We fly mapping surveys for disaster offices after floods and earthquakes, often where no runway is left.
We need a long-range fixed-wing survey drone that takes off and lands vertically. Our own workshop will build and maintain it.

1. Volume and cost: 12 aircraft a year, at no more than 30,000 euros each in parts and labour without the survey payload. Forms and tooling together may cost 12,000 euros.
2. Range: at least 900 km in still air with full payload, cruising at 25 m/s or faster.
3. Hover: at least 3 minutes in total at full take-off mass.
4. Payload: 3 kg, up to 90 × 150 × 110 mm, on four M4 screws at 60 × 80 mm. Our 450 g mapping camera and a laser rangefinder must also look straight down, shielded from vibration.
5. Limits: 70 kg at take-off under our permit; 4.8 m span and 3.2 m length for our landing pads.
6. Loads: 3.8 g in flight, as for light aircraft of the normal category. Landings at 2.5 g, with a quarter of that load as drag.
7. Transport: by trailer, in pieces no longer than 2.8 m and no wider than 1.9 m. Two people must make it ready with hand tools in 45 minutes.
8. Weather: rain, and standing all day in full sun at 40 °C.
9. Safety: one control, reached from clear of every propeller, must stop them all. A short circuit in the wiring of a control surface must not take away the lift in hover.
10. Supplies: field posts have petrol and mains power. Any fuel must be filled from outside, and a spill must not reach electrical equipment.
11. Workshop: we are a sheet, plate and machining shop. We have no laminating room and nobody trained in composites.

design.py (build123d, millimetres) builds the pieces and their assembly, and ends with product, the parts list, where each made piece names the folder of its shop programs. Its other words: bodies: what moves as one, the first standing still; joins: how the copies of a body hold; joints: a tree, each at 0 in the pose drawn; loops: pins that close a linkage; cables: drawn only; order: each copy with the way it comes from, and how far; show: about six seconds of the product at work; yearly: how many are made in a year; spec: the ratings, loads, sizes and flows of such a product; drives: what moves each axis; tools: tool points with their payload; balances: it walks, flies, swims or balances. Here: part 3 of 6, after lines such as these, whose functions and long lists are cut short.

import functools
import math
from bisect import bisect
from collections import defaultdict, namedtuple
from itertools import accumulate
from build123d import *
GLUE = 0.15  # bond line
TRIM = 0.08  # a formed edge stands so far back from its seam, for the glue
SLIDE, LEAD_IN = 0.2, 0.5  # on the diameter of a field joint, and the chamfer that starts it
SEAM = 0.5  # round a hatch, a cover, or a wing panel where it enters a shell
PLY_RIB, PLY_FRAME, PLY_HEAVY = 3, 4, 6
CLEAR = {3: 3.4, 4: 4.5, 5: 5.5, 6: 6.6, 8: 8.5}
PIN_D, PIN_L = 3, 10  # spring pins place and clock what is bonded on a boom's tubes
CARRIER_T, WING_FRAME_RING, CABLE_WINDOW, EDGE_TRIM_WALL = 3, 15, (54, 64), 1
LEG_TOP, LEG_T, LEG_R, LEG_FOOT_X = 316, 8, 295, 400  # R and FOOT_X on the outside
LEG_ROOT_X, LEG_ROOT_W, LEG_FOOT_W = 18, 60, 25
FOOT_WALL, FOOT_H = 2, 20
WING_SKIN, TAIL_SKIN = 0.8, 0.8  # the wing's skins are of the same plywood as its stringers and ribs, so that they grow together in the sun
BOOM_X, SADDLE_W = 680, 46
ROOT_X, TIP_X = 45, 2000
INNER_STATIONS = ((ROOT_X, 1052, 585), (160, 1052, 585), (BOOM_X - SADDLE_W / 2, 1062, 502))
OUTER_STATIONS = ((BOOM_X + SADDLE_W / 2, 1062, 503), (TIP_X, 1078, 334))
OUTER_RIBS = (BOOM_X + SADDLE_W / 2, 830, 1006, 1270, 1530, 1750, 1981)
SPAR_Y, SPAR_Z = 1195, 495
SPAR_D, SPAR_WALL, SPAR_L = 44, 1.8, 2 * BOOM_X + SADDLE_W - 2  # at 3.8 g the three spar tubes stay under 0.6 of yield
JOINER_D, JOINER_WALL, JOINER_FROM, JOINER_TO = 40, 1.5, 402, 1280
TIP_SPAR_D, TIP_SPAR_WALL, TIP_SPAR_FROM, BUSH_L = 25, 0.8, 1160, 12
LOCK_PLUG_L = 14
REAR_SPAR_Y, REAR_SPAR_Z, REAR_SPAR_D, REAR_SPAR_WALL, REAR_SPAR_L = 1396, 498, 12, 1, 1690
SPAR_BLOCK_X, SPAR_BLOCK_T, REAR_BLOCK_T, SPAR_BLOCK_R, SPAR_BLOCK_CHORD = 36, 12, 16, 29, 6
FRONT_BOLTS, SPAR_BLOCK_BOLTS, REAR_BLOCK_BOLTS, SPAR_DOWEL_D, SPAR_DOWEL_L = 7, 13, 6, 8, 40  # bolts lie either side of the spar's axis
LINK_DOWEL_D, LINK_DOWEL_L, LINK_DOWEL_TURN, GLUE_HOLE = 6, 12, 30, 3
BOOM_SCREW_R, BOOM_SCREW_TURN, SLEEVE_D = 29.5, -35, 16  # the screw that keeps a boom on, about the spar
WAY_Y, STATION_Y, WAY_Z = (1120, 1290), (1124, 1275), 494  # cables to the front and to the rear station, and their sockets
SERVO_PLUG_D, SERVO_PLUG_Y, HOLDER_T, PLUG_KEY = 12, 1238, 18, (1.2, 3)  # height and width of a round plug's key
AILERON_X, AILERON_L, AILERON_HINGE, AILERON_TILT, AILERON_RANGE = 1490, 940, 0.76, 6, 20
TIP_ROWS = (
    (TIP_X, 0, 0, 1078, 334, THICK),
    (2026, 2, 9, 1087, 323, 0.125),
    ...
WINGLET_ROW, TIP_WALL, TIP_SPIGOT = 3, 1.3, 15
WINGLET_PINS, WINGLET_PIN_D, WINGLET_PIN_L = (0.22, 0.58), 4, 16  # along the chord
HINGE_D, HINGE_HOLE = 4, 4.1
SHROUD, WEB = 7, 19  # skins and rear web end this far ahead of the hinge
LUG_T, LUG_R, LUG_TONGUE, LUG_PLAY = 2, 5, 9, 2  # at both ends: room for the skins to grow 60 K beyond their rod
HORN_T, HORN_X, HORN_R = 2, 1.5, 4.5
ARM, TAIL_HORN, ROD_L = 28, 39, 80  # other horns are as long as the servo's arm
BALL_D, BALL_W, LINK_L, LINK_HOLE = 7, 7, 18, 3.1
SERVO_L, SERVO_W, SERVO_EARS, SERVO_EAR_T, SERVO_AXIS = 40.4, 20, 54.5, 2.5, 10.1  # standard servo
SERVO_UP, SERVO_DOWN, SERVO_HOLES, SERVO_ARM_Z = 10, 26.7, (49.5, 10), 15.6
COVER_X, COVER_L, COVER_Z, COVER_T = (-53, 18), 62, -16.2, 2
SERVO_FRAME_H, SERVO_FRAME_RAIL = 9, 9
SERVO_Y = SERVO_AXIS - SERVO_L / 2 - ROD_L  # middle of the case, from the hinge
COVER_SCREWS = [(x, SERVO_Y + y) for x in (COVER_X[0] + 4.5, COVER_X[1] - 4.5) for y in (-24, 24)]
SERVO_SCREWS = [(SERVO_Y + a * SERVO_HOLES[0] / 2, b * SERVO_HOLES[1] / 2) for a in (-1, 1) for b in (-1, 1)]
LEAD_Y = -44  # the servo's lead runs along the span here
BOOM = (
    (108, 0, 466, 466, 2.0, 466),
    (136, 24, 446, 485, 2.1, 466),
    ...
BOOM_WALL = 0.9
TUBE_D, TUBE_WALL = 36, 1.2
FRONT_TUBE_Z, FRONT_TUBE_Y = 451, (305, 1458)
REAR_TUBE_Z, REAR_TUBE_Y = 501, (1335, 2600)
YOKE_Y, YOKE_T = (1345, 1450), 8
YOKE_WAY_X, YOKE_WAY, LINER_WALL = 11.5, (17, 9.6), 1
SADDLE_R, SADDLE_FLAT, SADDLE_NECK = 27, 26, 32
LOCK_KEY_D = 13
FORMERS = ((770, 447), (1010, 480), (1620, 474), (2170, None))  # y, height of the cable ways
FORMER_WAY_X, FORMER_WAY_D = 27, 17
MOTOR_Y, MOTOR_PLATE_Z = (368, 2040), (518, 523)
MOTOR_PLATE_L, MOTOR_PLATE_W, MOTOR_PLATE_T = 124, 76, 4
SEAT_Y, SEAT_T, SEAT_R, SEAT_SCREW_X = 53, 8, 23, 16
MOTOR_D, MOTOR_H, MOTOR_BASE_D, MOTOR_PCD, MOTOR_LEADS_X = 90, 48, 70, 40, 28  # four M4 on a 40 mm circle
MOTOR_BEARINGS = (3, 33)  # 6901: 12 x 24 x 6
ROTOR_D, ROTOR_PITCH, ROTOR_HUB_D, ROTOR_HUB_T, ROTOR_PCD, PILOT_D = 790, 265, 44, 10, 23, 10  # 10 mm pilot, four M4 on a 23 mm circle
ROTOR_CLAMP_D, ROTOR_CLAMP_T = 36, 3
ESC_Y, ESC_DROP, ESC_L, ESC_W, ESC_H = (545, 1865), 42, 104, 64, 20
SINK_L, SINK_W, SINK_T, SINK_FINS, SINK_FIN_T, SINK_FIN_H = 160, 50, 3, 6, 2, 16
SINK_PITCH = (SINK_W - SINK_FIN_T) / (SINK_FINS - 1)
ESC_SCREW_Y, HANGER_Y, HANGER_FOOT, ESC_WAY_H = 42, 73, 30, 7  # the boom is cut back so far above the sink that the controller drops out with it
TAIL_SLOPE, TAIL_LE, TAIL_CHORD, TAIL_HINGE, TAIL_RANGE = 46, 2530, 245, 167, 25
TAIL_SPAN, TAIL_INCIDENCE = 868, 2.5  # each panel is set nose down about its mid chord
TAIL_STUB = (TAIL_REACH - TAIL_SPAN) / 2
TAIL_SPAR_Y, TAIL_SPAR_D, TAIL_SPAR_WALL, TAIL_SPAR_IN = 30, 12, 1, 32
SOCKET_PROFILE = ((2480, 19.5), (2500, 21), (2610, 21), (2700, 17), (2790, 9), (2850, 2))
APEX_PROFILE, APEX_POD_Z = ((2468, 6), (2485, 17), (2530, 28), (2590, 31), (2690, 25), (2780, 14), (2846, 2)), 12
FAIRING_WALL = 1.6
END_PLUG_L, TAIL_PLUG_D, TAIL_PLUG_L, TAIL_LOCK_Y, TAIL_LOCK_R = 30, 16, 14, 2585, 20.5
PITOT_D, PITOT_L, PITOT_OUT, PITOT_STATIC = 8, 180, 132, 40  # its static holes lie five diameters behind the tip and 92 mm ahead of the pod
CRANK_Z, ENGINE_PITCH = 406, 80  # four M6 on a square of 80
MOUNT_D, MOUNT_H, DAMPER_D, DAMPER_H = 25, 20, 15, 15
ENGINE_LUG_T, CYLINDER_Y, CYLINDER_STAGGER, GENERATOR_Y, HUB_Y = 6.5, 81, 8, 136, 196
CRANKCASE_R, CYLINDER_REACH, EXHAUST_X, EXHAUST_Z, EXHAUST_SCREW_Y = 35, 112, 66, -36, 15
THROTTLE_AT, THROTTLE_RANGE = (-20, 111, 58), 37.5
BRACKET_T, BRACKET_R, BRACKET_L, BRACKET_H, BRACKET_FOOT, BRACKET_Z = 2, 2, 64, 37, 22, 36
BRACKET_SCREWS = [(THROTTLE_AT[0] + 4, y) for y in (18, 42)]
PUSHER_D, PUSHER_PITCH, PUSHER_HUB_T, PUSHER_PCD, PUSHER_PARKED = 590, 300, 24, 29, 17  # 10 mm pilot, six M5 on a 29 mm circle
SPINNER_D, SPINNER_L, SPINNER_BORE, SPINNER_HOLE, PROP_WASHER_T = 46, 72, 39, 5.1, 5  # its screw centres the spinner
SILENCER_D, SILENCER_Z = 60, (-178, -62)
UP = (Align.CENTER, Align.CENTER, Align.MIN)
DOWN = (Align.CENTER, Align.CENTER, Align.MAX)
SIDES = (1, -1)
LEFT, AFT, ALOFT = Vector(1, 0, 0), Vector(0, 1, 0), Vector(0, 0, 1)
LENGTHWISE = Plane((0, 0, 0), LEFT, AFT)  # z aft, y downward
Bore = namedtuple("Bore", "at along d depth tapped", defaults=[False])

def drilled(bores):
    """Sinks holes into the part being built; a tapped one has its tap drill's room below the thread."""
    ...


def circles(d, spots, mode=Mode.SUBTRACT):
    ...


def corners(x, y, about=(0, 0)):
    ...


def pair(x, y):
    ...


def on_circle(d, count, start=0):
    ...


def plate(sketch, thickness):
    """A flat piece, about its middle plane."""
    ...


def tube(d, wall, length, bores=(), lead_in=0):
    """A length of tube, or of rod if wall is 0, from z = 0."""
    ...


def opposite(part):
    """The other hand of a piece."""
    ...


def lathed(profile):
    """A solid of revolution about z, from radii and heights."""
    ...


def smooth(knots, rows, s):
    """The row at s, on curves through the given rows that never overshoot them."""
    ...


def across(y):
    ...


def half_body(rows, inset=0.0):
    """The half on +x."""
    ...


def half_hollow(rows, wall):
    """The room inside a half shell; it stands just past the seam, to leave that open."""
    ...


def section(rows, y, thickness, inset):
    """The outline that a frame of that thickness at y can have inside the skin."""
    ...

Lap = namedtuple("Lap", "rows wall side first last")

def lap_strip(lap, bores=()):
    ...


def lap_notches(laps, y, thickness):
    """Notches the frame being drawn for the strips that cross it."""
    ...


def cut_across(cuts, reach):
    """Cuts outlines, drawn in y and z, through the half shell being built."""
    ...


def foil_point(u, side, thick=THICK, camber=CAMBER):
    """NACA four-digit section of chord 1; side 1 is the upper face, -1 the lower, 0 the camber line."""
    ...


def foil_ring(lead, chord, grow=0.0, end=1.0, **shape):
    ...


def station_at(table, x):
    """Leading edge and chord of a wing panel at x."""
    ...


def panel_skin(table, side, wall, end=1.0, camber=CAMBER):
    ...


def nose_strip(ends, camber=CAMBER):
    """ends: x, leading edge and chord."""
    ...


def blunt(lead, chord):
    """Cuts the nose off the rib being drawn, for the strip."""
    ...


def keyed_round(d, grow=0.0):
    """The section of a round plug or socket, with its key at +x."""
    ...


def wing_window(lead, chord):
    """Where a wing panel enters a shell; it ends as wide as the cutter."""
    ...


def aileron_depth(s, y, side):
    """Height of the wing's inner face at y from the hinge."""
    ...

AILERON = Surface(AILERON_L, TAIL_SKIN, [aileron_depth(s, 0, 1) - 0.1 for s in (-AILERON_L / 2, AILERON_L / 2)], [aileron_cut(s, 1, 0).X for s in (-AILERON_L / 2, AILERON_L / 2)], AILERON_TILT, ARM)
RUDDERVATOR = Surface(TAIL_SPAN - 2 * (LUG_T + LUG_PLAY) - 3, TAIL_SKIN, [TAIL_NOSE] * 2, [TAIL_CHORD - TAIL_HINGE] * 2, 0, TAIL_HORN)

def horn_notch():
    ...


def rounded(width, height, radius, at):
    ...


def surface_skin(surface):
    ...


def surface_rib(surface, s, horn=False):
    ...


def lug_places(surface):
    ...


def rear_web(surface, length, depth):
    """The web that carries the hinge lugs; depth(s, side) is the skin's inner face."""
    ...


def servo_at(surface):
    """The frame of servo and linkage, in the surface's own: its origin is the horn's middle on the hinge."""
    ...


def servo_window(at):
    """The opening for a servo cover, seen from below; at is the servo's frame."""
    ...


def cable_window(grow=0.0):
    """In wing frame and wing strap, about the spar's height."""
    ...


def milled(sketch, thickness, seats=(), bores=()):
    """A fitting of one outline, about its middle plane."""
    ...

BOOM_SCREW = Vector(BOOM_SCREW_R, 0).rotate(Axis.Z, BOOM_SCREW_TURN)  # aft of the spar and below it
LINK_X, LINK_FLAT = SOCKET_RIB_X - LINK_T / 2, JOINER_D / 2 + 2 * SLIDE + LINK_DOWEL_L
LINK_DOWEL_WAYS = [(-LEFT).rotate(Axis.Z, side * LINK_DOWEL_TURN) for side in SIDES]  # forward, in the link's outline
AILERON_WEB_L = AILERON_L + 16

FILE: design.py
def make_aileron_web():
    return rear_web(AILERON, AILERON_WEB_L, lambda s, side: aileron_depth(s, -WEB, side))


def make_aileron_skin_a():
    return surface_skin(AILERON)


def make_aileron_skin_b():
    return opposite(surface_skin(AILERON))


def make_aileron_inner_rib():
    return surface_rib(AILERON, PLY_RIB - AILERON_L / 2)


def make_aileron_outer_rib():
    return surface_rib(AILERON, AILERON_L / 2)


def make_aileron_horn():
    return surface_rib(AILERON, HORN_X + HORN_T / 2, horn=True)


def hinge_rod_length(surface):
    return 2 * lug_places(surface)[2] + LUG_T


def make_aileron_hinge_rod():
    return tube(HINGE_D, 0, hinge_rod_length(AILERON))


LUG_BORES = [Bore((0, 0, LUG_T / 2), (0, 0, -1), HINGE_HOLE, LUG_T + 2)]


def hinge_lug_outline():
    with BuildSketch() as lug:
        Circle(LUG_R)
        Polygon((0, -LUG_R), (0, LUG_R), (-WEB, LUG_R + 2.5), (-WEB, -LUG_R - 2.5), align=None)
        Rectangle(WEB + 2 * PLY_RIB, LUG_TONGUE, align=(Align.MAX, Align.CENTER))
    return lug.sketch


def make_hinge_lug():
    return milled(hinge_lug_outline(), LUG_T, bores=LUG_BORES)


def make_servo_frame():
    """Bonded into the panel; the tray is screwed to it. Drawn about the servo's middle, so it serves both wings."""
    width, middle = COVER_X[1] - COVER_X[0], (sum(COVER_X) / 2, 0)
    with BuildPart() as frame:
        with BuildSketch(Plane.XY.offset(COVER_Z + COVER_T)):
            with Locations(middle):
                Rectangle(width, COVER_L + 2)
                RectangleRounded(width - 2 * SERVO_FRAME_RAIL, COVER_L - 3, 1, mode=Mode.SUBTRACT)
            circles(2.3, [(x, y - SERVO_Y) for x, y in COVER_SCREWS])
        extrude(amount=SERVO_FRAME_H)
    return frame.part


def make_servo_tray():
    """The flush cover, with two posts for the servo's ears."""
    with BuildPart() as tray:
        with BuildSketch(Plane.XY.offset(COVER_Z)):
            add(rounded(COVER_X[1] - COVER_X[0], COVER_L, 4, (sum(COVER_X) / 2, 0)))
            SlotOverall(55, HORN_T + 2, rotation=90, mode=Mode.SUBTRACT)  # for the arm
            circles(3.2, [(x, y - SERVO_Y) for x, y in COVER_SCREWS])
        extrude(amount=COVER_T)
        with Locations(*[(-SERVO_ARM_Z, side * (SERVO_L / 2 + 4.5), COVER_Z + COVER_T) for side in SIDES]):
            Box(10, 8.4, SERVO_W / 2 - COVER_Z - COVER_T, align=(Align.MAX, Align.CENTER, Align.MIN))
        drilled([Bore((-SERVO_ARM_Z, y - SERVO_Y, z), (-1, 0, 0), 2.8, 10) for y, z in SERVO_SCREWS])
    return tray.part


# ---------------------------------------------------------------- spars: along z, with x upward

SPAR_BORES = [*(Bore((SPAR_D / 2, 0, SPAR_L / 2 + side * BOOM_X), (-1, 0, 0), CLEAR[6], 6) for side in SIDES),
              *(Bore((0, -SPAR_D / 2, SPAR_L / 2 + side * SPAR_BLOCK_X), (0, 1, 0), SPAR_DOWEL_D, 6) for side in SIDES),
              *(Bore(Vector(way.Y, -way.X) * (SPAR_D / 2) + ALOFT * (SPAR_L / 2 + side * LINK_X), (-way.Y, way.X, 0), LINK_DOWEL_D, 5) for way in LINK_DOWEL_WAYS for side in SIDES)]
JOINER_BORES = [Bore((JOINER_D / 2, 0, BOOM_X - JOINER_FROM), (-1, 0, 0), CLEAR[6], 6)]
TIP_SPAR_L = OUTER_RIBS[-1] + PLY_RIB - TIP_SPAR_FROM
JOINER_PLUG_D = JOINER_D - 2 * JOINER_WALL - 2 * GLUE
LOCK_PLUG_BORES = [Bore((JOINER_PLUG_D / 2, 0, LOCK_PLUG_L / 2), (-1, 0, 0), 6, 15, True)]


def make_centre_spar():
    return tube(SPAR_D, SPAR_WALL, SPAR_L, SPAR_BORES, LEAD_IN)


def make_rear_spar():
    return tube(REAR_SPAR_D, REAR_SPAR_WALL, REAR_SPAR_L, lead_in=LEAD_IN)


def make_wing_joiner():
    return tube(JOINER_D, JOINER_WALL, JOINER_TO - JOINER_FROM, JOINER_BORES, LEAD_IN)


def make_tip_spar():
    return tube(TIP_SPAR_D, TIP_SPAR_WALL, TIP_SPAR_L)


def bush(d, bore, length, bores=()):
    with BuildPart() as ring:
        Cylinder(d / 2, length, align=UP)
        if bore:
            Hole(bore / 2)
        chamfer(ring.edges().filter_by(GeomType.CIRCLE), 0.5)
        drilled(bores)
    return ring.part


SPAR_BUSH_BORE = TIP_SPAR_D + GLUE


def make_spar_bush():
    return bush(JOINER_PLUG_D, SPAR_BUSH_BORE, BUSH_L)


def make_lock_plug():
    """It is bonded with a screw in it through the joiner's hole, which places and clocks it."""
    return bush(JOINER_PLUG_D, 0, LOCK_PLUG_L, LOCK_PLUG_BORES)


# ---------------------------------------------------------------- wing tips and winglets

def tip_plane(t):
    """The plane of the section at row t (x along the chord, y outward of the upper face, z along the span), and its leading edge, chord and thickness."""
    x, z, cant, *shape = smooth(list(range(len(TIP_ROWS))), TIP_ROWS, t)
    cant = math.radians(cant) if t else 0
    return Plane((x, 0, z), (0, 1, 0), (math.cos(cant), 0, math.sin(cant))), *shape


def tip_loft(first, last, grow, end=1.0, count=8):
    sections = [tip_plane(first + (last - first) * k / count) for k in range(count + 1)]
    return Solid.make_loft([plane * foil_ring(lead, chord, grow, end, thick=thick) for plane, lead, chord, thick in sections])


def winglet_spot(u):
    plane, lead, chord, thick = tip_plane(WINGLET_ROW)
    return plane.from_local_coords(foil_point(u, 0) * chord + Vector(lead, 0))


def winglet_bores(way):
    """Two dowel holes, and a vent between the hollows."""
    along = tip_plane(WINGLET_ROW)[0].z_dir * way
    return [*(Bore(winglet_spot(u), along, WINGLET_PIN_D + 2 * GLUE, WINGLET_PIN_L / 2 + 0.3) for u in WINGLET_PINS), Bore(winglet_spot(0.4), along, 8, 18)]


@functools.cache
def make_wing_tip_left():
    lead, chord = station_at(OUTER_STATIONS, TIP_X)
    hollow = WING_SKIN - TIP_WALL
    with BuildPart() as tip:
        add(tip_loft(0, WINGLET_ROW, WING_SKIN))
        add(Pos(0, 1, 0) * tip_loft(0.08, WINGLET_ROW - 0.4, hollow, 0.87), mode=Mode.SUBTRACT)  # a little aft, for the wall of the swept nose
        extrude(Plane.YZ.offset(TIP_X) * Face(foil_ring(lead, chord, -GLUE, 0.8)), amount=TIP_SPIGOT, dir=(-1, 0, 0))
        extrude(Plane.YZ.offset(TIP_X + 4) * Face(foil_ring(lead + 4, chord - 8, hollow - 1, 0.77)), amount=TIP_SPIGOT + 5, dir=(-1, 0, 0), mode=Mode.SUBTRACT)
        drilled(winglet_bores(-1))
    return tip.part


def make_wing_tip_right():
    return opposite(make_wing_tip_left())


@functools.cache
def make_winglet_left():
    with BuildPart() as winglet:
        add(tip_loft(WINGLET_ROW, len(TIP_ROWS) - 1, WING_SKIN, count=10))
        add(tip_loft(WINGLET_ROW + 0.33, len(TIP_ROWS) - 1.6, WING_SKIN - TIP_WALL, 0.8), mode=Mode.SUBTRACT)
        drilled(winglet_bores(1))
    return winglet.part


def make_winglet_right():
    return opposite(make_winglet_left())


# ================================================================ booms: x = 0 is the boom's middle

TUBE_Z = (FRONT_TUBE_Z, REAR_TUBE_Z)
TUBE_SEAT = TUBE_D + GLUE
BOOM_BORES = [Bore((0, SPAR_Y, 546), (0, 0, -1), LOCK_KEY_D, 14)]
BOOM_SPINE, BOOM_KEEL, BOOM_BROW, BOOM_CHIN, BOOM_TAIL = BOOM_LAPS = [Lap(BOOM, BOOM_WALL, *run) for run in ((1, 440, 1970), (-1, 632, 1778), (1, 170, 298), (-1, 170, 458), (-1, 1952, 2260))]


def boom_cuts():
    """Wing window, the lands of the two motors, and the openings for the two heat sinks."""
    lands = [rounded(MOTOR_PLATE_L + 6, 40, 6.2, (y, z - SEAM + 20)) for y, z in zip(MOTOR_Y, MOTOR_PLATE_Z)]
    sinks = [rounded(SINK_L + 5, 40, 6.2, (y, z - ESC_DROP + ESC_WAY_H - 20)) for y, z in zip(ESC_Y, TUBE_Z)]
    return [wing_window(*station_at(INNER_STATIONS, BOOM_X - 52)), *lands, *sinks]


@functools.cache
def make_boom_shell_left():
    with BuildPart() as shell:
        add(half_body(BOOM))
        add(half_hollow(BOOM, BOOM_WALL), mode=Mode.SUBTRACT)
        split(bisect_by=Plane.YZ.offset(TRIM))
        cut_across(boom_cuts(), 70)
        drilled(BOOM_BORES)
    return shell.part


def make_boom_shell_right():
    return opposite(make_boom_shell_left())


def make_boom_spine_strip():
    return lap_strip(BOOM_SPINE, BOOM_BORES)


def make_boom_keel_strip():
    return lap_strip(BOOM_KEEL)


def make_boom_brow_strip():
    return lap_strip(BOOM_BROW)


def make_boom_chin_strip():
    return lap_strip(BOOM_CHIN)


def make_boom_tail_strip():
    return lap_strip(BOOM_TAIL)


def former(y, way_z):
    with BuildSketch() as ring:
        add(section(BOOM, y, PLY_RIB, BOOM_WALL + GLUE))
        lap_notches(BOOM_LAPS, y, PLY_RIB)
        circles(TUBE_D + 2 * GLUE, [(0, TUBE_Z[y > SPAR_Y])])
        if way_z:
            circles(FORMER_WAY_D, pair(FORMER_WAY_X + 5 * (abs(way_z - TUBE_Z[y > SPAR_Y]) < 20), way_z))
        if y < SPAR_Y:
            circles(24, [(0, 510)])
    return plate(ring.sketch, PLY_RIB)


def make_boom_former_a():
    return former(*FORMERS[0])


def make_boom_former_b():
    return former(*FORMERS[1])

def make_boom_former_c():
    return former(*FORMERS[2])


def make_boom_former_d():
    return former(*FORMERS[3])


def lock_way(side):
    """From the boom's axis toward the tail's lock screw: away from the apex."""
    return Vector(side * math.cos(math.radians(TAIL_SLOPE)), -math.sin(math.radians(TAIL_SLOPE)))


def pin_bore(at, side=1):
    """For a spring pin, across a ring toward its tube."""
    return Bore(at, (-side, 0, 0), PIN_D, SEAT_R - TUBE_D / 2 + 2)


def ring_places(station):
    """Of the two motor seats, and of the two hangers."""
    return [[y + way * reach for way in SIDES] for y, reach in ((MOTOR_Y[station], SEAT_Y), (ESC_Y[station], HANGER_Y))]


YOKE_MIDDLES = [y + YOKE_T / 2 - 2 for y in YOKE_Y]
PINS_Y = [[*sum(ring_places(0), []), SPAR_Y, SERVO_PLUG_Y, *YOKE_MIDDLES], [*YOKE_MIDDLES, *sum(ring_places(1), [])]]
# the tubes lie along z, which points aft, with y downward; each is drilled in one jig, and the rear one for either side
FRONT_TUBE_BORES, REAR_PIN_BORES = ([Bore((TUBE_D / 2, 0, y - start), (-1, 0, 0), PIN_D, 3) for y in ys] for ys, start in zip(PINS_Y, (FRONT_TUBE_Y[0], REAR_TUBE_Y[0])))
REAR_TUBE_BORES = [Bore((TUBE_D / 2, REAR_TUBE_Z - REAR_SPAR_Z, REAR_SPAR_Y - REAR_TUBE_Y[0]), (-1, 0, 0), SLEEVE_D + 2 * GLUE, TUBE_D + 4), *REAR_PIN_BORES,
                   *(Bore(Vector(w.X, -w.Y) * (TUBE_D / 2) + Vector(0, 0, TAIL_LOCK_Y - REAR_TUBE_Y[0]), (-w.X, w.Y, 0), CLEAR[5], 5) for w in map(lock_way, SIDES))]
SLEEVE_WALL, SLEEVE_BORES = 2, [Bore((0, 0, 0), (0, 0, 1), REAR_SPAR_D + SLIDE, SADDLE_W + 2)]
END_PLUG_D, END_PLUG_BORE = TUBE_D - 2 * TUBE_WALL - 2 * GLUE, TAIL_PLUG_D + GLUE
END_PLUG_BORES = [Bore((-END_PLUG_D / 2, 0, TAIL_LOCK_Y - REAR_TUBE_Y[1] + END_PLUG_L), (1, 0, 0), 5, 11, True)]


def make_front_tube():
    return tube(TUBE_D, TUBE_WALL, FRONT_TUBE_Y[1] - FRONT_TUBE_Y[0], FRONT_TUBE_BORES)


def make_rear_tube():
    return tube(TUBE_D, TUBE_WALL, REAR_TUBE_Y[1] - REAR_TUBE_Y[0], REAR_TUBE_BORES)


def make_spar_sleeve():
    """Bears on the rear spar. It is bonded with the boom standing on the wing's spars, so that its bond line takes up what the spacing strays."""
    return tube(SLEEVE_D, SLEEVE_WALL, SADDLE_W, SLEEVE_BORES)


def make_boom_end_plug():
    with BuildPart() as plug:
        add(bush(END_PLUG_D, END_PLUG_BORE, END_PLUG_L, END_PLUG_BORES))
        extrude(keyed_round(TAIL_PLUG_D, GLUE / 2), amount=END_PLUG_L, mode=Mode.SUBTRACT)
    return plug.part


def make_plug_holder():
    """Stands on the front tube, and holds the aileron's plug where the outer panel's socket slides onto it; +x is outboard."""
    height, face = WAY_Z - FRONT_TUBE_Z, SADDLE_W / 2
    with BuildPart() as holder:
        with BuildSketch():
            Circle(SEAT_R)
            with Locations((face - SEAM, 0)):
                Rectangle(TAIL_PLUG_L - SEAM, height + HOLDER_T / 2, align=(Align.MAX, Align.MIN))
            circles(TUBE_D + 2 * GLUE, [(0, 0)])
        extrude(amount=HOLDER_T / 2, both=True)
        extrude(Plane((face, height, 0), (0, 1, 0), LEFT) * keyed_round(SERVO_PLUG_D, GLUE), amount=-face, mode=Mode.SUBTRACT)
        drilled([pin_bore((side * SEAT_R, 0, 0), side) for side in SIDES])
    return holder.part


SADDLE_DROP = SPAR_Z - FRONT_TUBE_Z
SADDLE_SEATS = [((0, 0), SPAR_D + SLIDE)]
SADDLE_BORES = [Bore((0, SADDLE_FLAT, 0), (0, -1, 0), CLEAR[6], 8), Bore((BOOM_SCREW.X, BOOM_SCREW.Y, SADDLE_W / 2), (0, 0, -1), CLEAR[5], SADDLE_W + 2),
                Bore((0, -SADDLE_DROP, SADDLE_W / 2), (0, 0, -1), PIN_D, 7)]


def saddle_outline():
    """A ring round the spar, with a lug for the boom's screw, and a neck below that takes the front tube."""
    with BuildSketch() as saddle:
        Circle(SADDLE_R)
        Rectangle(SADDLE_NECK, SADDLE_DROP + TUBE_D / 2 + 4, align=(Align.CENTER, Align.MAX))
        with Locations(Rot(0, 0, BOOM_SCREW_TURN)):
            SlotCenterPoint((BOOM_SCREW_R / 2, 0), (BOOM_SCREW_R, 0), 11)
        offset(amount=9)
        offset(amount=-9)  # rounds the inside corners for the cutter
        with Locations((0, SADDLE_FLAT)):
            Rectangle(40, 10, align=(Align.CENTER, Align.MIN), mode=Mode.SUBTRACT)  # seat of the lock screw
    return saddle.sketch


def make_boom_saddle():
    with BuildPart() as saddle:
        add(milled(saddle_outline(), SADDLE_W, SADDLE_SEATS, SADDLE_BORES))
        with Locations(Plane.YZ):
            with Locations((-SADDLE_DROP, 0)):
                Cylinder(TUBE_SEAT / 2, 2 * SADDLE_NECK, mode=Mode.SUBTRACT)
    return saddle.part


YOKE_SEATS = [((0, side * (REAR_TUBE_Z - FRONT_TUBE_Z) / 2), TUBE_SEAT) for side in SIDES]
YOKE_BORES = [pin_bore((SADDLE_W / 2, y, 0)) for (_, y), _ in YOKE_SEATS]
RING_SEATS = [((0, 0), TUBE_SEAT)]


def yoke_outline():
    with BuildSketch() as yoke:
        SlotCenterToCenter(REAR_TUBE_Z - FRONT_TUBE_Z, SADDLE_W, rotation=90)
        with Locations(*pair(YOKE_WAY_X, 0)):
            SlotOverall(*YOKE_WAY, mode=Mode.SUBTRACT)
    return yoke.sketch


def make_boom_yoke():
    return milled(yoke_outline(), YOKE_T, YOKE_SEATS, YOKE_BORES)


def yoke_way(grow):
    with BuildSketch() as slot:
        SlotOverall(*(size + 2 * grow for size in YOKE_WAY))
    return slot.sketch


def make_cable_liner():
    """Keeps the leads off the edges of a yoke's slot; its flange lies on z = 0."""
    with BuildPart() as liner:
        for grow, length in ((1.2, 1.2), (-GLUE, -YOKE_T - 1)):
            with BuildSketch():
                add(yoke_way(grow))
                add(yoke_way(-GLUE - LINER_WALL), mode=Mode.SUBTRACT)
            extrude(amount=length)
    return liner.part


def seat_outline(height, foot):
    """A ring on the boom tube, with a flat at that height."""
    with BuildSketch() as seat:
        Circle(SEAT_R)
        with Locations((0, height)):
            Rectangle(2 * SEAT_R, 20, align=(Align.CENTER, Align.MIN), mode=Mode.SUBTRACT)
        Rectangle(foot, height, align=(Align.CENTER, Align.MIN))
        if foot < 2 * SEAT_R:
            fillet([v for v in seat.vertices() if abs(abs(v.X) - foot / 2) < 0.01 and v.Y < height - 1], 9)
        if height > 2.5 * SEAT_R:
            with Locations((0, (height + TUBE_D / 2) / 2 - 3)):
                RectangleRounded(foot - 14, height - TUBE_D / 2 - 20, 8, mode=Mode.SUBTRACT)
    return seat.sketch


SEAT_H = [plate_z - tube_z for plate_z, tube_z in zip(MOTOR_PLATE_Z, TUBE_Z)]
SEAT_BORES = [[*(Bore((side * SEAT_SCREW_X, height, 0), (0, -1, 0), 4, 7.2, True) for side in SIDES), pin_bore((SEAT_R, 0, 0))] for height in SEAT_H]
HANGER_BORES = [*(Bore((side * SINK_PITCH, ESC_DROP, 0), (0, -1, 0), 3, 7, True) for side in SIDES), pin_bore((-SEAT_R, 0, 0), -1)]


def make_front_motor_seat():
    return milled(seat_outline(SEAT_H[0], 2 * SEAT_R), SEAT_T, RING_SEATS, SEAT_BORES[0])


def make_rear_motor_seat():
    return milled(seat_outline(SEAT_H[1], 2 * SEAT_R), SEAT_T, RING_SEATS, SEAT_BORES[1])


def make_controller_hanger():
    return milled(seat_outline(ESC_DROP, HANGER_FOOT), SEAT_T, RING_SEATS, HANGER_BORES)


def make_motor_plate():
    with BuildSketch() as carrier:
        RectangleRounded(MOTOR_PLATE_W, MOTOR_PLATE_L, 20)
        circles(22, [(0, 0)])  # encoder and drain
        circles(CLEAR[4], on_circle(MOTOR_PCD, 4, 45) + corners(SEAT_SCREW_X, SEAT_Y))
        with Locations(*pair(MOTOR_LEADS_X, 0)):
            SlotOverall(28, 8, rotation=90, mode=Mode.SUBTRACT)
    return plate(carrier.sketch, MOTOR_PLATE_T)


def sink_profile():
    """Its top face lies on y = 0, the fins hang below."""
    with BuildSketch() as profile:
        Rectangle(SINK_W, SINK_T, align=(Align.CENTER, Align.MAX))
        with GridLocations(SINK_PITCH, 0, SINK_FINS, 1):
            Rectangle(SINK_FIN_T, SINK_T + SINK_FIN_H, align=(Align.CENTER, Align.MAX))
    return profile.sketch


SINK_BORES = [Bore((x, 0, z), (0, -1, 0), CLEAR[3], SINK_T + 2) for x, z in corners(SINK_PITCH, ESC_SCREW_Y) + corners(SINK_PITCH, HANGER_Y)]


def make_heat_sink():
    return milled(sink_profile(), SINK_L, bores=SINK_BORES)


# ================================================================ tail: x along a panel from its middle, y aft from its leading edge

TAIL_STATIONS = ((-TAIL_SPAN / 2, 0, TAIL_CHORD), (TAIL_SPAN / 2, 0, TAIL_CHORD))
TAIL_SHROUD = (TAIL_HINGE - SHROUD) / TAIL_CHORD
TAIL_WAY_Y = TAIL_HINGE + LEAD_Y
TAIL_SPAR_L = TAIL_SPAN + 2 * TAIL_SPAR_IN


def tail_set(up=1):
    """The panel's incidence; up: -1 in a frame whose z points inward."""
    return Pos(0, TAIL_CHORD / 2, 0) * Rot(up * TAIL_INCIDENCE, 0, 0) * Pos(0, -TAIL_CHORD / 2, 0)


def tail_skin_cuts():
    return [Pos(0, TAIL_HINGE) * horn_notch(), servo_window(Pos(0, TAIL_HINGE, 0) * servo_at(RUDDERVATOR))]


def make_tail_top_skin():
    with BuildPart() as skin:
        add(panel_skin(TAIL_STATIONS, 1, TAIL_SKIN, TAIL_SHROUD, camber=0))
    return skin.part


def make_tail_bottom_skin():
    with BuildPart() as skin:
        add(panel_skin(TAIL_STATIONS, -1, TAIL_SKIN, TAIL_SHROUD, camber=0))
        for cut in tail_skin_cuts():
            extrude(cut, amount=30, both=True, mode=Mode.SUBTRACT)
    return skin.part


def make_tail_nose_strip():
    return nose_strip(TAIL_STATIONS, camber=0)


def make_tail_rib():
    with BuildSketch() as rib:
        add(Face(foil_ring(0, TAIL_CHORD, -GLUE, (TAIL_HINGE - WEB - PLY_RIB) / TAIL_CHORD, camber=0)))
        blunt(0, TAIL_CHORD)
        circles(TAIL_SPAR_D + 2 * GLUE, [(TAIL_SPAR_Y, 0)])
        circles(14, [(TAIL_WAY_Y, 0)])
        with Locations((TAIL_HINGE - WEB - PLY_RIB, 0)):
            Rectangle(2 * (PLY_RIB + GLUE), LUG_TONGUE + 2 * GLUE, mode=Mode.SUBTRACT)  # for the tongue of an end lug
    return plate(rib.sketch, PLY_RIB)


def make_tail_web():
    return rear_web(RUDDERVATOR, TAIL_SPAN, lambda s, side: foil_point((TAIL_HINGE - WEB) / TAIL_CHORD, side, camber=0).Y * TAIL_CHORD)


def make_tail_spar():
    return tube(TAIL_SPAR_D, TAIL_SPAR_WALL, TAIL_SPAR_L)


def make_ruddervator_skin():
    return surface_skin(RUDDERVATOR)


def make_ruddervator_rib():
    return surface_rib(RUDDERVATOR, 0)


def make_ruddervator_horn():
    return surface_rib(RUDDERVATOR, 0, horn=True)


def make_ruddervator_hinge_rod():
    return tube(HINGE_D, 0, hinge_rod_length(RUDDERVATOR))


def pod(profile, inset=0.0, first=None, last=None):
    """A streamlined body about y, whose y = 0 is the tail's leading edge."""
    first, last = first or profile[0][0], last or profile[-1][0]
    knots = [math.sqrt(y - profile[0][0] + 2) for y, r in profile]
    points = [Vector(smooth(knots, profile, math.sqrt(y - profile[0][0] + 2))[1] - inset, y - TAIL_LE) for y in (first + (last - first) * (k / 20) ** 1.5 for k in range(21))]
    ends = Wire.make_polygon([points[-1], (0, points[-1].Y), (0, points[0].Y), points[0]], close=False)
    return Solid.revolve(Face(Wire([Edge.make_spline(points), *ends.edges()])), 360, Axis.Y)


def stub(start=0.0):
    """The piece of the tail's section that a fairing carries, along +x."""
    return Solid.extrude(Plane.YZ.offset(start) * Face(foil_ring(0, TAIL_CHORD, TAIL_SKIN, camber=0)), (TAIL_STUB - start, 0, 0))


def stub_hollows(start, first):
    """A stub's spar socket, the pocket that is the cable's way, and a shut one behind it."""
    hollows = [Solid.make_cylinder(TAIL_SPAR_D / 2 + GLUE, TAIL_SPAR_IN + 1, Plane((TAIL_STUB - TAIL_SPAR_IN - 0.5, TAIL_SPAR_Y, 0), z_dir=(1, 0, 0)))]
    for wall, front, end, reach in ((2, first, TAIL_SHROUD - 0.06, 1), (FAIRING_WALL, TAIL_WAY_Y, 0.92, -FAIRING_WALL)):
        with BuildSketch() as pocket:
            add(Face(foil_ring(0, TAIL_CHORD, TAIL_SKIN - wall, end, camber=0)))
            with Locations((front, 0)):
                Rectangle(200, 60, align=(Align.MIN, Align.CENTER), mode=Mode.INTERSECT)
        hollows.append(Solid.extrude(Plane.YZ.offset(start) * pocket.face(), (TAIL_STUB + reach - start, 0, 0)))
    return hollows


def tail_socket(up):
    """Slides onto the boom's tube; +x points to the apex."""
    floor = REAR_TUBE_Y[1] - TAIL_LE
    with BuildPart() as socket:
        add(pod(SOCKET_PROFILE))
        add(tail_set(up) * stub())
        add(pod(SOCKET_PROFILE, FAIRING_WALL + 1, REAR_TUBE_Y[1] + TAIL_PLUG_L - 2, 2800), mode=Mode.SUBTRACT)
        add([tail_set(up) * hollow for hollow in stub_hollows(10, floor + TAIL_PLUG_L + 2)], mode=Mode.SUBTRACT)
        extrude(Plane((0, floor, 0), LEFT, AFT) * keyed_round(TAIL_PLUG_D, GLUE), amount=TAIL_PLUG_L, mode=Mode.SUBTRACT)
        drilled([Bore((0, floor, 0), (0, -1, 0), TUBE_D + 2 * SLIDE, 130), Bore((-TAIL_LOCK_R, TAIL_LOCK_Y - TAIL_LE, 0), (-1, 0, 0), 11, 3), Bore((-TAIL_LOCK_R, TAIL_LOCK_Y - TAIL_LE, 0), (1, 0, 0), CLEAR[5], 5)])
        with Locations(across(SOCKET_PROFILE[0][0] - TAIL_LE)):
            Cone(TUBE_D / 2 + SLIDE - 0.2, TUBE_D / 2 + SLIDE + 0.4, 1.5, align=DOWN, mode=Mode.SUBTRACT)  # lead-in
    return socket.part


def make_tail_socket_left():
    return tail_socket(-1)


def make_tail_socket_right():
    return tail_socket(1)


def make_apex_cap():
    """Joins the two panels; its origin is where their chord planes meet."""
    turns = [Rot(0, TAIL_SLOPE, 0) * tail_set(), Rot(0, 180 - TAIL_SLOPE, 0) * tail_set(-1)]
    lift = Pos(0, 0, APEX_POD_Z)
    with BuildPart() as cap:
        add(lift * pod(APEX_PROFILE))
        for turn in turns:
            add(turn * stub(-0.5))
        add(lift * pod(APEX_PROFILE, FAIRING_WALL + 0.6, 2492, 2800), mode=Mode.SUBTRACT)
        for turn in turns:
            add([turn * hollow for hollow in stub_hollows(4, TAIL_SPAR_Y + 14)], mode=Mode.SUBTRACT)
        drilled([Bore((0, APEX_PROFILE[0][0] - TAIL_LE, APEX_POD_Z), (0, 1, 0), PITOT_D + 2 * GLUE, 30)])
    return cap.part


# ================================================================ bought parts

# ---------------------------------------------------------------- fasteners: heads across and high, nuts across flats and high

CAP, BUTTON, TAPPING = "ISO4762", "ISO7380", "TAPPING"
HEADS = {CAP: {3: (5.5, 3), 4: (7, 4), 5: (8.5, 5), 6: (10, 6)},
         BUTTON: {3: (5.7, 1.65), 4: (7.6, 2.2), 5: (9.5, 2.75), 6: (10.5, 3.3)},
         TAPPING: {2.9: (5.5, 2.4), 3.5: (6.6, 2.9)}}
LOCK_NUTS = {3: (5.5, 4), 4: (7, 5), 6: (10, 7)}
THIN_NUT, JAM_NUT, STUD_NUT = (18, 6), (5.5, 2.4), (13, 6.8)
INSERTS = {4: (5, 6)}  # outside, length


def make_screw(standard, d, length):
    r, high = HEADS[standard][d][0] / 2, HEADS[standard][d][1]
    tip = (0.1 * d, 0.8 * d) if standard == TAPPING else (0.38 * d, 0.12 * d)
    rim, crown = {CAP: (0.9, 0.9), BUTTON: (0.15, 0.45), TAPPING: (0.55, 0.65)}[standard]
    with BuildPart() as screw:
        with BuildSketch(Plane.XZ):
            with BuildLine():
                Polyline((crown * r, high), (0, high), (0, -length), (tip[0], -length), (d / 2, tip[1] - length), (d / 2, 0), (r, 0), (r, rim * high))
                TangentArc((crown * r, high), (r, rim * high), tangent=(1, -0.15))
            make_face()
        revolve(axis=Axis.Z)
        with BuildSketch(Plane.XY.offset(high)):
            RegularPolygon((0.45 if standard == CAP else 0.36) * d, 6)
        extrude(amount=-0.55 * high, mode=Mode.SUBTRACT)
    return screw.part


def make_nut(d, flats, high, collar=0.0):
    with BuildPart() as nut:
        with BuildSketch():
            RegularPolygon(flats / 2, 6, major_radius=False)
        extrude(amount=high * (1 - collar))
        Cylinder(0.45 * flats, high, align=UP)
        Hole(d / 2)
    return nut.part


def make_washer(bore, outside, thickness):
    return tube(outside, (outside - bore) / 2, thickness)


def make_insert(d):
    with BuildPart() as insert:
        Cylinder(INSERTS[d][0] / 2, INSERTS[d][1], align=DOWN)
        Hole(d / 2)
    return insert.part


def make_dowel(d, length):
    return bush(d, 0, length)


def make_spring_pin():
    """From z = 0 downward."""
    with BuildPart() as pin:
        add(lathed([(0.9, 0), (PIN_D / 2 - 0.2, 0), (PIN_D / 2, -0.5), (PIN_D / 2, 0.5 - PIN_L), (PIN_D / 2 - 0.2, -PIN_L), (0.9, -PIN_L)]))
        Box(PIN_D, 0.2, PIN_L, align=(Align.MIN, Align.CENTER, Align.MAX), mode=Mode.SUBTRACT)
    return pin.part


def standoff_bores(d, length):
    depth = min(length / 2, 3 * d)
    return [Bore((0, 0, 0), ALOFT, d, depth), Bore((0, 0, length), -ALOFT, d, depth)]


def make_standoff(d, length, stud=0):
    with BuildPart() as standoff:
        with BuildSketch():
            RegularPolygon(LOCK_NUTS[d][0] / 2, 6, major_radius=False, rotation=30)
        extrude(amount=length)
        drilled(standoff_bores(d, length)[bool(stud):])
        if stud:
            Cylinder(d / 2, stud, align=DOWN)
    return standoff.part


TEE_NUT_H, TEE_NUT_FLANGE, TEE_NUT_T, TEE_NUT_BARREL = 6, 15, 1.1, 5.3


def make_tee_nut():
    """Its flange lies on the wood at z = 0, and the barrel goes in along -z."""
    with BuildPart() as nut:
        Cylinder(TEE_NUT_FLANGE / 2, TEE_NUT_T, align=UP)  # its four prongs, which bite into the wood, are left off
        Cylinder(TEE_NUT_BARREL / 2, TEE_NUT_H - TEE_NUT_T, align=DOWN)
        Hole(2)
    return nut.part


# ---------------------------------------------------------------- rubber: mounts with a stud at each end, grommets, feet

Mount = namedtuple("Mount", "d high thread plate stud")
DAMPER, ISOLATOR = Mount(DAMPER_D, DAMPER_H, 4, 1.5, 10), Mount(MOUNT_D, MOUNT_H, 6, 2, 18)
GROMMET_FLANGE, GROMMET_LIP, FOOT_GRIP = 2, 0.8, 0.5


def make_mount_end(mount):
    with BuildPart() as end:
        Cylinder(mount.d / 2 - 0.3, mount.plate, align=UP)
        Cylinder(mount.thread / 2, mount.stud, align=DOWN)
        chamfer(end.faces().sort_by(Axis.Z)[0].edges(), 0.12 * mount.thread)
    return end.part


def make_mount_rubber(mount):
    with BuildPart() as rubber:
        with Locations((0, 0, mount.high / 2)):
            Cylinder(mount.d / 2, mount.high - 2 * mount.plate)
    return rubber.part


def make_grommet(hole, bore_d, panel):
    """Its flange lies on the panel at z = 0; a tapered lip snaps in behind."""
    bore, neck, flange, back = bore_d / 2, hole / 2, hole / 2 + GROMMET_FLANGE, -panel
    with BuildPart() as grommet:
        add(lathed([(bore, GROMMET_FLANGE), (flange - 0.8, GROMMET_FLANGE), (flange, 1), (flange, 0), (neck, 0), (neck, back), (neck + GROMMET_LIP, back), (neck - 0.5, back - 3), (bore, back - 3)]))
    return grommet.part


def make_edge_trim():
    """A U-section, laid round a cable window; it lies about the plate's middle."""
    with BuildPart() as trim:
        extrude(cable_window(EDGE_TRIM_WALL), amount=CARRIER_T / 2 + EDGE_TRIM_WALL, both=True)
        extrude(cable_window(2 * EDGE_TRIM_WALL) - cable_window(), amount=CARRIER_T / 2, both=True, mode=Mode.SUBTRACT)
        extrude(cable_window(-EDGE_TRIM_WALL), amount=CARRIER_T, both=True, mode=Mode.SUBTRACT)
    return trim.part


def make_foot():
    with BuildPart() as foot:
        Box(LEG_T + 2 * FOOT_WALL, LEG_FOOT_W + 2 * FOOT_WALL, FOOT_H, align=UP)
        fillet(foot.edges() - foot.edges().group_by(Axis.Z)[-1], 1.5)
        with Locations((0, 0, FOOT_WALL)):
            Box(LEG_T - FOOT_GRIP, LEG_FOOT_W - FOOT_GRIP, FOOT_H, align=UP, mode=Mode.SUBTRACT)
    return foot.part


# ---------------------------------------------------------------- servo and linkage; the servo's ears lie on z = 0, its output is the z axis

SERVO_SPLINE, SERVO_COLLAR_D, SERVO_COLLAR_Z, SERVO_LEAD_Z = 5.9, 13, SERVO_UP + 1.6, 4 - SERVO_DOWN
PUSHROD_L, LINK_THREAD = 60, 9


def make_servo_case():
    middle = (SERVO_AXIS - SERVO_L / 2, 0)
    with BuildPart() as case:
        extrude(Pos(0, 0, -SERVO_DOWN) * rounded(SERVO_L, SERVO_W, 1, middle), amount=SERVO_DOWN + SERVO_UP)
        with BuildSketch():
            add(rounded(SERVO_EARS, SERVO_W, 1.6, middle))
            circles(4.4, corners(SERVO_HOLES[0] / 2, SERVO_HOLES[1] / 2, middle))
        extrude(amount=SERVO_EAR_T)
        Cylinder(SERVO_COLLAR_D / 2, SERVO_COLLAR_Z, align=UP)
        with Locations((-8, 0)):
            Cylinder(5, SERVO_COLLAR_Z, align=UP)
        drilled([Bore((0, 0, SERVO_COLLAR_Z), -ALOFT, SERVO_SPLINE + 0.1, 6)])
    return case.part


def make_servo_output():
    with BuildPart() as output:
        with Locations((0, 0, SERVO_COLLAR_Z - 6)):
            Cylinder(SERVO_SPLINE / 2, 9.8, align=UP)
    return output.part


def make_servo_arm():
    """Points along -y, on the 25-tooth spline, with its screw."""
    top = SERVO_ARM_Z + HORN_T / 2
    with BuildPart() as arm:
        add(lathed([(SERVO_SPLINE / 2, SERVO_COLLAR_Z + 0.5), (4.2, SERVO_COLLAR_Z + 0.5), (4.2, top), (2.7, top), (2.7, top + 1.5), (0, top + 1.5), (0, SERVO_COLLAR_Z + 3.8), (SERVO_SPLINE / 2, SERVO_COLLAR_Z + 3.8)]))
        with BuildSketch(Plane.XY.offset(top)):
            with Locations((0, -ARM / 2)):
                SlotCenterToCenter(ARM, 7, rotation=90)
            circles(LINK_HOLE, [(0, -ARM)])
            circles(SERVO_SPLINE, [(0, 0)])
        extrude(amount=-HORN_T)
    return arm.part


def make_link_ball():
    with BuildPart() as ball:
        Sphere(BALL_D / 2)
        Cylinder(2.3, BALL_W)
        Hole(LINK_HOLE / 2)
    return ball.part


LINK_BORES = [Bore((LINK_L, 0, 0), -LEFT, 3, LINK_THREAD)]


def make_link_eye():
    with BuildPart() as eye:
        Cylinder(5.2, 4)
        add(Plane.YZ * lathed([(0, 0), (1.9, 0), (1.9, 5), (2.7, 8), (2.7, LINK_L), (0, LINK_L)]))
        Sphere(BALL_D / 2 + 0.03, mode=Mode.SUBTRACT)
        drilled(LINK_BORES)
    return eye.part


def make_pushrod():
    with BuildPart() as rod:
        Cylinder(1.5, PUSHROD_L, align=DOWN)
    return rod.part


# ---------------------------------------------------------------- lift motor, on z = 0

MOTOR_SHAFT_D, RACE_D, BEARING_D, BEARING_W = 12, 15.8, 24, 6
MOTOR_BASE_T, MOTOR_TUBE_D, STATOR_D, STATOR_Z, STATOR_TEETH, MAGNETS_T = 8, 30, 80, (12, 39), 24, 4.5
ENCODER_D, ENCODER_H = 20, 7
MOTOR_BASE_BORES = [Bore((x, y, 0), ALOFT, 4, 7) for x, y in on_circle(MOTOR_PCD, 4, 45)]
MOTOR_BELL_BORES = [Bore((x, y, MOTOR_H), -ALOFT, 4, 7.5) for x, y in on_circle(ROTOR_PCD, 4, 45)]


def make_motor_base():
    low, high = MOTOR_BEARINGS[0] + BEARING_W, MOTOR_BEARINGS[1]
    seat, shoulder = BEARING_D / 2, BEARING_D / 2 - 1.5
    with BuildPart() as base:
        add(lathed([(ENCODER_D / 2 - 2, 0), (MOTOR_BASE_D / 2, 0), (MOTOR_BASE_D / 2, MOTOR_BASE_T), (MOTOR_TUBE_D / 2, MOTOR_BASE_T), (MOTOR_TUBE_D / 2, high + BEARING_W), (seat, high + BEARING_W),
                    (seat, high), (shoulder, high), (shoulder, low), (seat, low), (seat, 1), (ENCODER_D / 2 - 2, 1)]))
        drilled(MOTOR_BASE_BORES + [Bore((x, y, 0), ALOFT, 7, MOTOR_BASE_T) for x, y in on_circle(MOTOR_BASE_D - 14, 6, 30)])  # the second set drains
    return base.part


def make_motor_windings():
    with BuildPart() as windings:
        with BuildSketch(Plane.XY.offset(STATOR_Z[0])):
            Circle(STATOR_D / 2)
            with PolarLocations(STATOR_D / 2, STATOR_TEETH):
                Rectangle(26, 1.6, mode=Mode.SUBTRACT)
            circles(MOTOR_TUBE_D, [(0, 0)])
        extrude(amount=STATOR_Z[1] - STATOR_Z[0])
    return windings.part


def make_motor_bell():
    """With its ring of magnets, its shaft and the rotor's pilot."""
    r, deck_z, top = MOTOR_D / 2, MOTOR_BEARINGS[1] + BEARING_W, MOTOR_H + ROTOR_HUB_T + ROTOR_CLAMP_T - 0.5
    with BuildPart() as bell:
        add(lathed([(0, 1.5), (MOTOR_SHAFT_D / 2, 1.5), (MOTOR_SHAFT_D / 2, deck_z), (7.5, deck_z), (7.5, deck_z + 0.5), (17, deck_z + 0.5), (20, MOTOR_H - 4), (r - MAGNETS_T, MOTOR_H - 7),
                    (r - MAGNETS_T, MOTOR_BASE_T + 1), (r, MOTOR_BASE_T + 1), (r, MOTOR_H - 6), (r - 3, MOTOR_H - 3), (ROTOR_HUB_D / 2, MOTOR_H), (PILOT_D / 2, MOTOR_H), (PILOT_D / 2, top), (0, top)]))
        drilled(MOTOR_BELL_BORES + [Bore((x, y, MOTOR_H), -ALOFT, 14, 8) for x, y in on_circle(MOTOR_D - 26, 8)])  # the second set cools
    return bell.part


def make_motor_outer_ring():
    return tube(BEARING_D, (BEARING_D - RACE_D) / 2 - 0.05, BEARING_W)


def make_motor_inner_ring():
    return tube(RACE_D, (RACE_D - MOTOR_SHAFT_D) / 2, BEARING_W)


def make_motor_encoder():
    with BuildPart() as encoder:
        Cylinder(ENCODER_D / 2, ENCODER_H, align=DOWN)
    return encoder.part


ESC_FOOT_W, ESC_FOOT_H = 48, 6
ESC_BORES = [Bore((x, y, 0), ALOFT, 3, 7) for x, y in corners(SINK_PITCH, ESC_SCREW_Y)]


def make_motor_controller():
    with BuildPart() as controller:
        with Locations((0, 0, ESC_H)):
            Box(ESC_W, ESC_L, ESC_H - ESC_FOOT_H, align=DOWN)
        fillet(controller.edges().filter_by(Axis.Y), 2)
        Box(ESC_FOOT_W, ESC_L, ESC_FOOT_H, align=UP)
        drilled(ESC_BORES)
    return controller.part


# ---------------------------------------------------------------- rotors and pusher: blades along y, thrust along z

# fractions: radius, chord of the diameter, thickness of the chord, and share of the pitch angle
ROTOR_BLADE = ((0.04, 0.036, 0.24, 0), (0.12, 0.048, 0.18, 0.2), (0.2, 0.07, 0.13, 0.66), (0.32, 0.084, 0.1, 1), (0.5, 0.078, 0.09, 1), (0.7, 0.063, 0.08, 1), (0.86, 0.046, 0.08, 1), (0.95, 0.031, 0.08, 1), (1, 0.014, 0.1, 1))
PUSHER_BLADE = ((0.04, 0.05, 0.55, 0.1), (0.12, 0.058, 0.42, 0.35), (0.2, 0.07, 0.27, 0.72), (0.32, 0.082, 0.17, 1), (0.5, 0.086, 0.13, 1), (0.7, 0.076, 0.11, 1), (0.86, 0.058, 0.1, 1), (0.95, 0.04, 0.1, 1), (1, 0.02, 0.12, 1))


def propeller(rows, d, pitch, hub_d, hub_t, holes, thread):
    """Turns anticlockwise, seen from +z."""
    sections = []
    for r, chord, thick, share in rows:
        angle = share * math.atan(pitch / (math.pi * r * d))
        sections.append(Plane((0, r * d / 2, hub_t / 2), (math.cos(angle), 0, -math.sin(angle)), -AFT) * foil_ring(-0.45 * chord * d, chord * d, 0.3, thick=thick))
    blade = Solid.make_loft(sections)
    with BuildPart() as screw:
        Cylinder(hub_d / 2, hub_t, align=UP)
        add([blade, blade.rotate(Axis.Z, 180)])
        drilled([Bore((0, 0, 0), ALOFT, PILOT_D + 0.05, hub_t), *(Bore((x, y, 0), ALOFT, CLEAR[thread], hub_t) for x, y in holes)])
    return screw.part


ROTOR_SPOTS, PUSHER_SPOTS = on_circle(ROTOR_PCD, 4, 45), on_circle(PUSHER_PCD, 6, 30)


@functools.cache
def make_rotor_ccw():
    return propeller(ROTOR_BLADE, ROTOR_D, ROTOR_PITCH, ROTOR_HUB_D, ROTOR_HUB_T, ROTOR_SPOTS, 4)


def make_rotor_cw():
    return opposite(make_rotor_ccw())


def make_pusher():
    """Turns anticlockwise seen from behind, so that drag tightens the spinner's screw."""
    return opposite(propeller(PUSHER_BLADE, PUSHER_D, PUSHER_PITCH, SPINNER_D, PUSHER_HUB_T, PUSHER_SPOTS, 5))


# ---------------------------------------------------------------- engine: the origin is the middle of its mounting face

CRANK_D, CRANKCASE_L, NOSE_R, NOSE_L = 17, 112, 20, 158
FIN_R, FIN_T, FIN_PITCH, FIN_FROM, FINS, BARREL_R = 33, 1.6, 6, 46, 10, 22
GENERATOR_R, GENERATOR_L, PLUG_CAP_X = 44, 28, CYLINDER_REACH + 16
CARB_X, CARB_L, CARB_TOP, FUEL_INLET = (-12, 24), 28, 72, (30, 92, 59)
CYLINDERS = [(side, CYLINDER_Y + side * CYLINDER_STAGGER) for side in SIDES]
EXHAUST_SPOTS = [(side * EXHAUST_X, y + way * EXHAUST_SCREW_Y) for side, y in CYLINDERS for way in SIDES]
ENGINE_BORES = [*(Bore((x, y, EXHAUST_Z), ALOFT, 5, 9) for x, y in EXHAUST_SPOTS), *(Bore((x, y, BRACKET_Z), -ALOFT, 4, 9) for x, y in BRACKET_SCREWS)]
PILOT_L = PUSHER_HUB_T + PROP_WASHER_T - 0.5
CRANK_BORES = [*(Bore((x, y, HUB_Y), -ALOFT, 5, 12) for x, y in PUSHER_SPOTS), Bore((0, 0, HUB_Y + PILOT_L), -ALOFT, 5, 12)]
FLANGE_T, HEADER_D = 4, 20


def make_engine_case():
    """Back plate, crankcase, two finned cylinders with their plug caps, carburettor and air filter."""
    fins = [(r, FIN_FROM + k * FIN_PITCH + t) for k in range(FINS) for r, t in ((BARREL_R, 0), (FIN_R, 0), (FIN_R, FIN_T), (BARREL_R, FIN_T))]
    with BuildPart() as case:
        with BuildSketch(LENGTHWISE):
            for turn in (45, -45):
                SlotCenterToCenter(ENGINE_PITCH * math.sqrt(2), 16, rotation=turn)
            circles(CLEAR[6], corners(ENGINE_PITCH / 2, ENGINE_PITCH / 2))
        extrude(amount=ENGINE_LUG_T)
        add(LENGTHWISE * lathed([(0, 0), (CRANKCASE_R, 0), (CRANKCASE_R, CRANKCASE_L), (NOSE_R, CRANKCASE_L + 10), (NOSE_R, NOSE_L), (0, NOSE_L)]))
        for side, y in CYLINDERS:
            add(Plane((0, y, 0), AFT, LEFT * side) * lathed([(0, 10), (BARREL_R, 10), *fins, (BARREL_R, CYLINDER_REACH - 5), (12, CYLINDER_REACH), (7, CYLINDER_REACH), (7, PLUG_CAP_X + 6), (0, PLUG_CAP_X + 6)]))
            extrude(Pos(0, 0, EXHAUST_Z) * rounded(HEADER_D + 2, 2 * EXHAUST_SCREW_Y + 12, 5, (side * EXHAUST_X, y)), amount=22)
        extrude(Pos(0, 0, BRACKET_Z) * rounded(16, 40, 3, (BRACKET_SCREWS[0][0], 30)), amount=-16)
        extrude(Pos(0, 0, 14) * rounded(CARB_X[1] - CARB_X[0], CARB_L, 4, (sum(CARB_X) / 2, THROTTLE_AT[1])), amount=CARB_TOP - 14)
        add(Pos(sum(CARB_X) / 2, THROTTLE_AT[1], CARB_TOP) * lathed([(0, 0), (14, 0), (14, 16), (11, 19), (0, 19)]))
        with Locations((CARB_X[1], THROTTLE_AT[1], FUEL_INLET[2])):
            Box(10, 20, 18, align=(Align.MIN, Align.CENTER, Align.CENTER))  # diaphragm pump
        add(Solid.make_cylinder(2, 10, Plane(FUEL_INLET, z_dir=AFT)))
        drilled([*ENGINE_BORES, Bore((0, NOSE_L, 0), -AFT, CRANK_D + 0.06, NOSE_L - 40), Bore((CARB_X[0], *THROTTLE_AT[1:]), LEFT, 5.06, 24)])
    return case.part


def make_crankshaft():
    """Along z, with the propeller's hub and pilot."""
    with BuildPart() as crank:
        add(lathed([(0, 40), (CRANK_D / 2, 40), (CRANK_D / 2, NOSE_L + 0.2), (14, NOSE_L + 0.2), (14, HUB_Y - 20), (SPINNER_D / 2, HUB_Y - 14), (SPINNER_D / 2, HUB_Y), (PILOT_D / 2, HUB_Y), (PILOT_D / 2, HUB_Y + PILOT_L), (0, HUB_Y + PILOT_L)]))
        drilled(CRANK_BORES)
    return crank.part


def make_generator_stator():
    with BuildPart() as stator:
        with BuildSketch(Plane.XY.offset(GENERATOR_Y - 6)):
            Circle(GENERATOR_R - 5)
            with PolarLocations(GENERATOR_R - 5, 18):
                Rectangle(22, 2, mode=Mode.SUBTRACT)
        extrude(amount=GENERATOR_L - 2)
        with Locations((0, 0, GENERATOR_Y - 6)):
            Cylinder(GENERATOR_R + 2, 3, align=DOWN)
        Hole(NOSE_R, HUB_Y)
    return stator.part


def make_generator_rotor():
    back = GENERATOR_Y + GENERATOR_L
    with BuildPart() as rotor:
        add(lathed([(GENERATOR_R - 4.5, GENERATOR_Y), (GENERATOR_R, GENERATOR_Y), (GENERATOR_R, back - 2), (GENERATOR_R - 2, back), (14, back), (14, back - 4), (GENERATOR_R - 4.5, back - 4)]))
        drilled([Bore((x, y, back), -ALOFT, 12, 4) for x, y in on_circle(60, 6)])
    return rotor.part

def make_throttle_lever():
    """With the butterfly's shaft; like a horn, it lies about z = 0 and points along -y."""
    with BuildPart() as lever:
        with BuildSketch():
            with Locations((0, -ARM / 2)):
                SlotCenterToCenter(ARM, 2 * HORN_R, rotation=90)
            circles(LINK_HOLE, [(0, -ARM)])
        extrude(amount=HORN_T / 2, both=True)
        Cylinder(2.5, CARB_X[0] - THROTTLE_AT[0] + 24, align=DOWN)
    return lever.part


def make_silencer():
    low, high = SILENCER_Z
    drop, bend = high - 26, 26
    with BuildPart() as silencer:
        with Locations((0, CYLINDER_Y, low)):
            Cylinder(SILENCER_D / 2, high - low, align=UP)
        fillet(silencer.edges().filter_by(GeomType.CIRCLE), 10)
        add(Solid.make_cylinder(8, 52, Plane((0, CYLINDER_Y, low + 26), z_dir=(0, 1, -0.35))))
        for side, y in CYLINDERS:
            with BuildLine() as header:
                FilletPolyline((side * EXHAUST_X, y, EXHAUST_Z - 1), (side * EXHAUST_X, y, drop), (side * 12, y, drop), radius=bend)
            with BuildSketch(Plane.XY.offset(EXHAUST_Z - 1)):
                circles(HEADER_D, [(side * EXHAUST_X, y)], Mode.ADD)
            sweep(path=header.line)
            extrude(Pos(0, 0, EXHAUST_Z) * rounded(HEADER_D + 2, 2 * EXHAUST_SCREW_Y + 12, 5, (side * EXHAUST_X, y)), amount=-FLANGE_T)
        drilled([*(Bore((x, y, EXHAUST_Z), -ALOFT, CLEAR[5], FLANGE_T) for x, y in EXHAUST_SPOTS), Bore(Vector(0, CYLINDER_Y, low + 26) + Vector(0, 1, -0.35).normalized() * 52, (0, -1, 0.35), 14, 20)])
    return silencer.part


# ---------------------------------------------------------------- fuel system, packs and straps

STOPPER_H, STOPPER_GRIP, STOPPER_SWELL, STOPPER_NIPPLE, PROBE_SLANT = 10, 12, 0.6, 30, 19
CLUNK_D, CLUNK_L = 14, 24
PROBE_DOWN = Vector(0, -math.sin(math.radians(PROBE_SLANT)), -math.cos(math.radians(PROBE_SLANT)))
FITTING_D, FITTING_L, FITTING_NIPPLE = 18, 10, 6
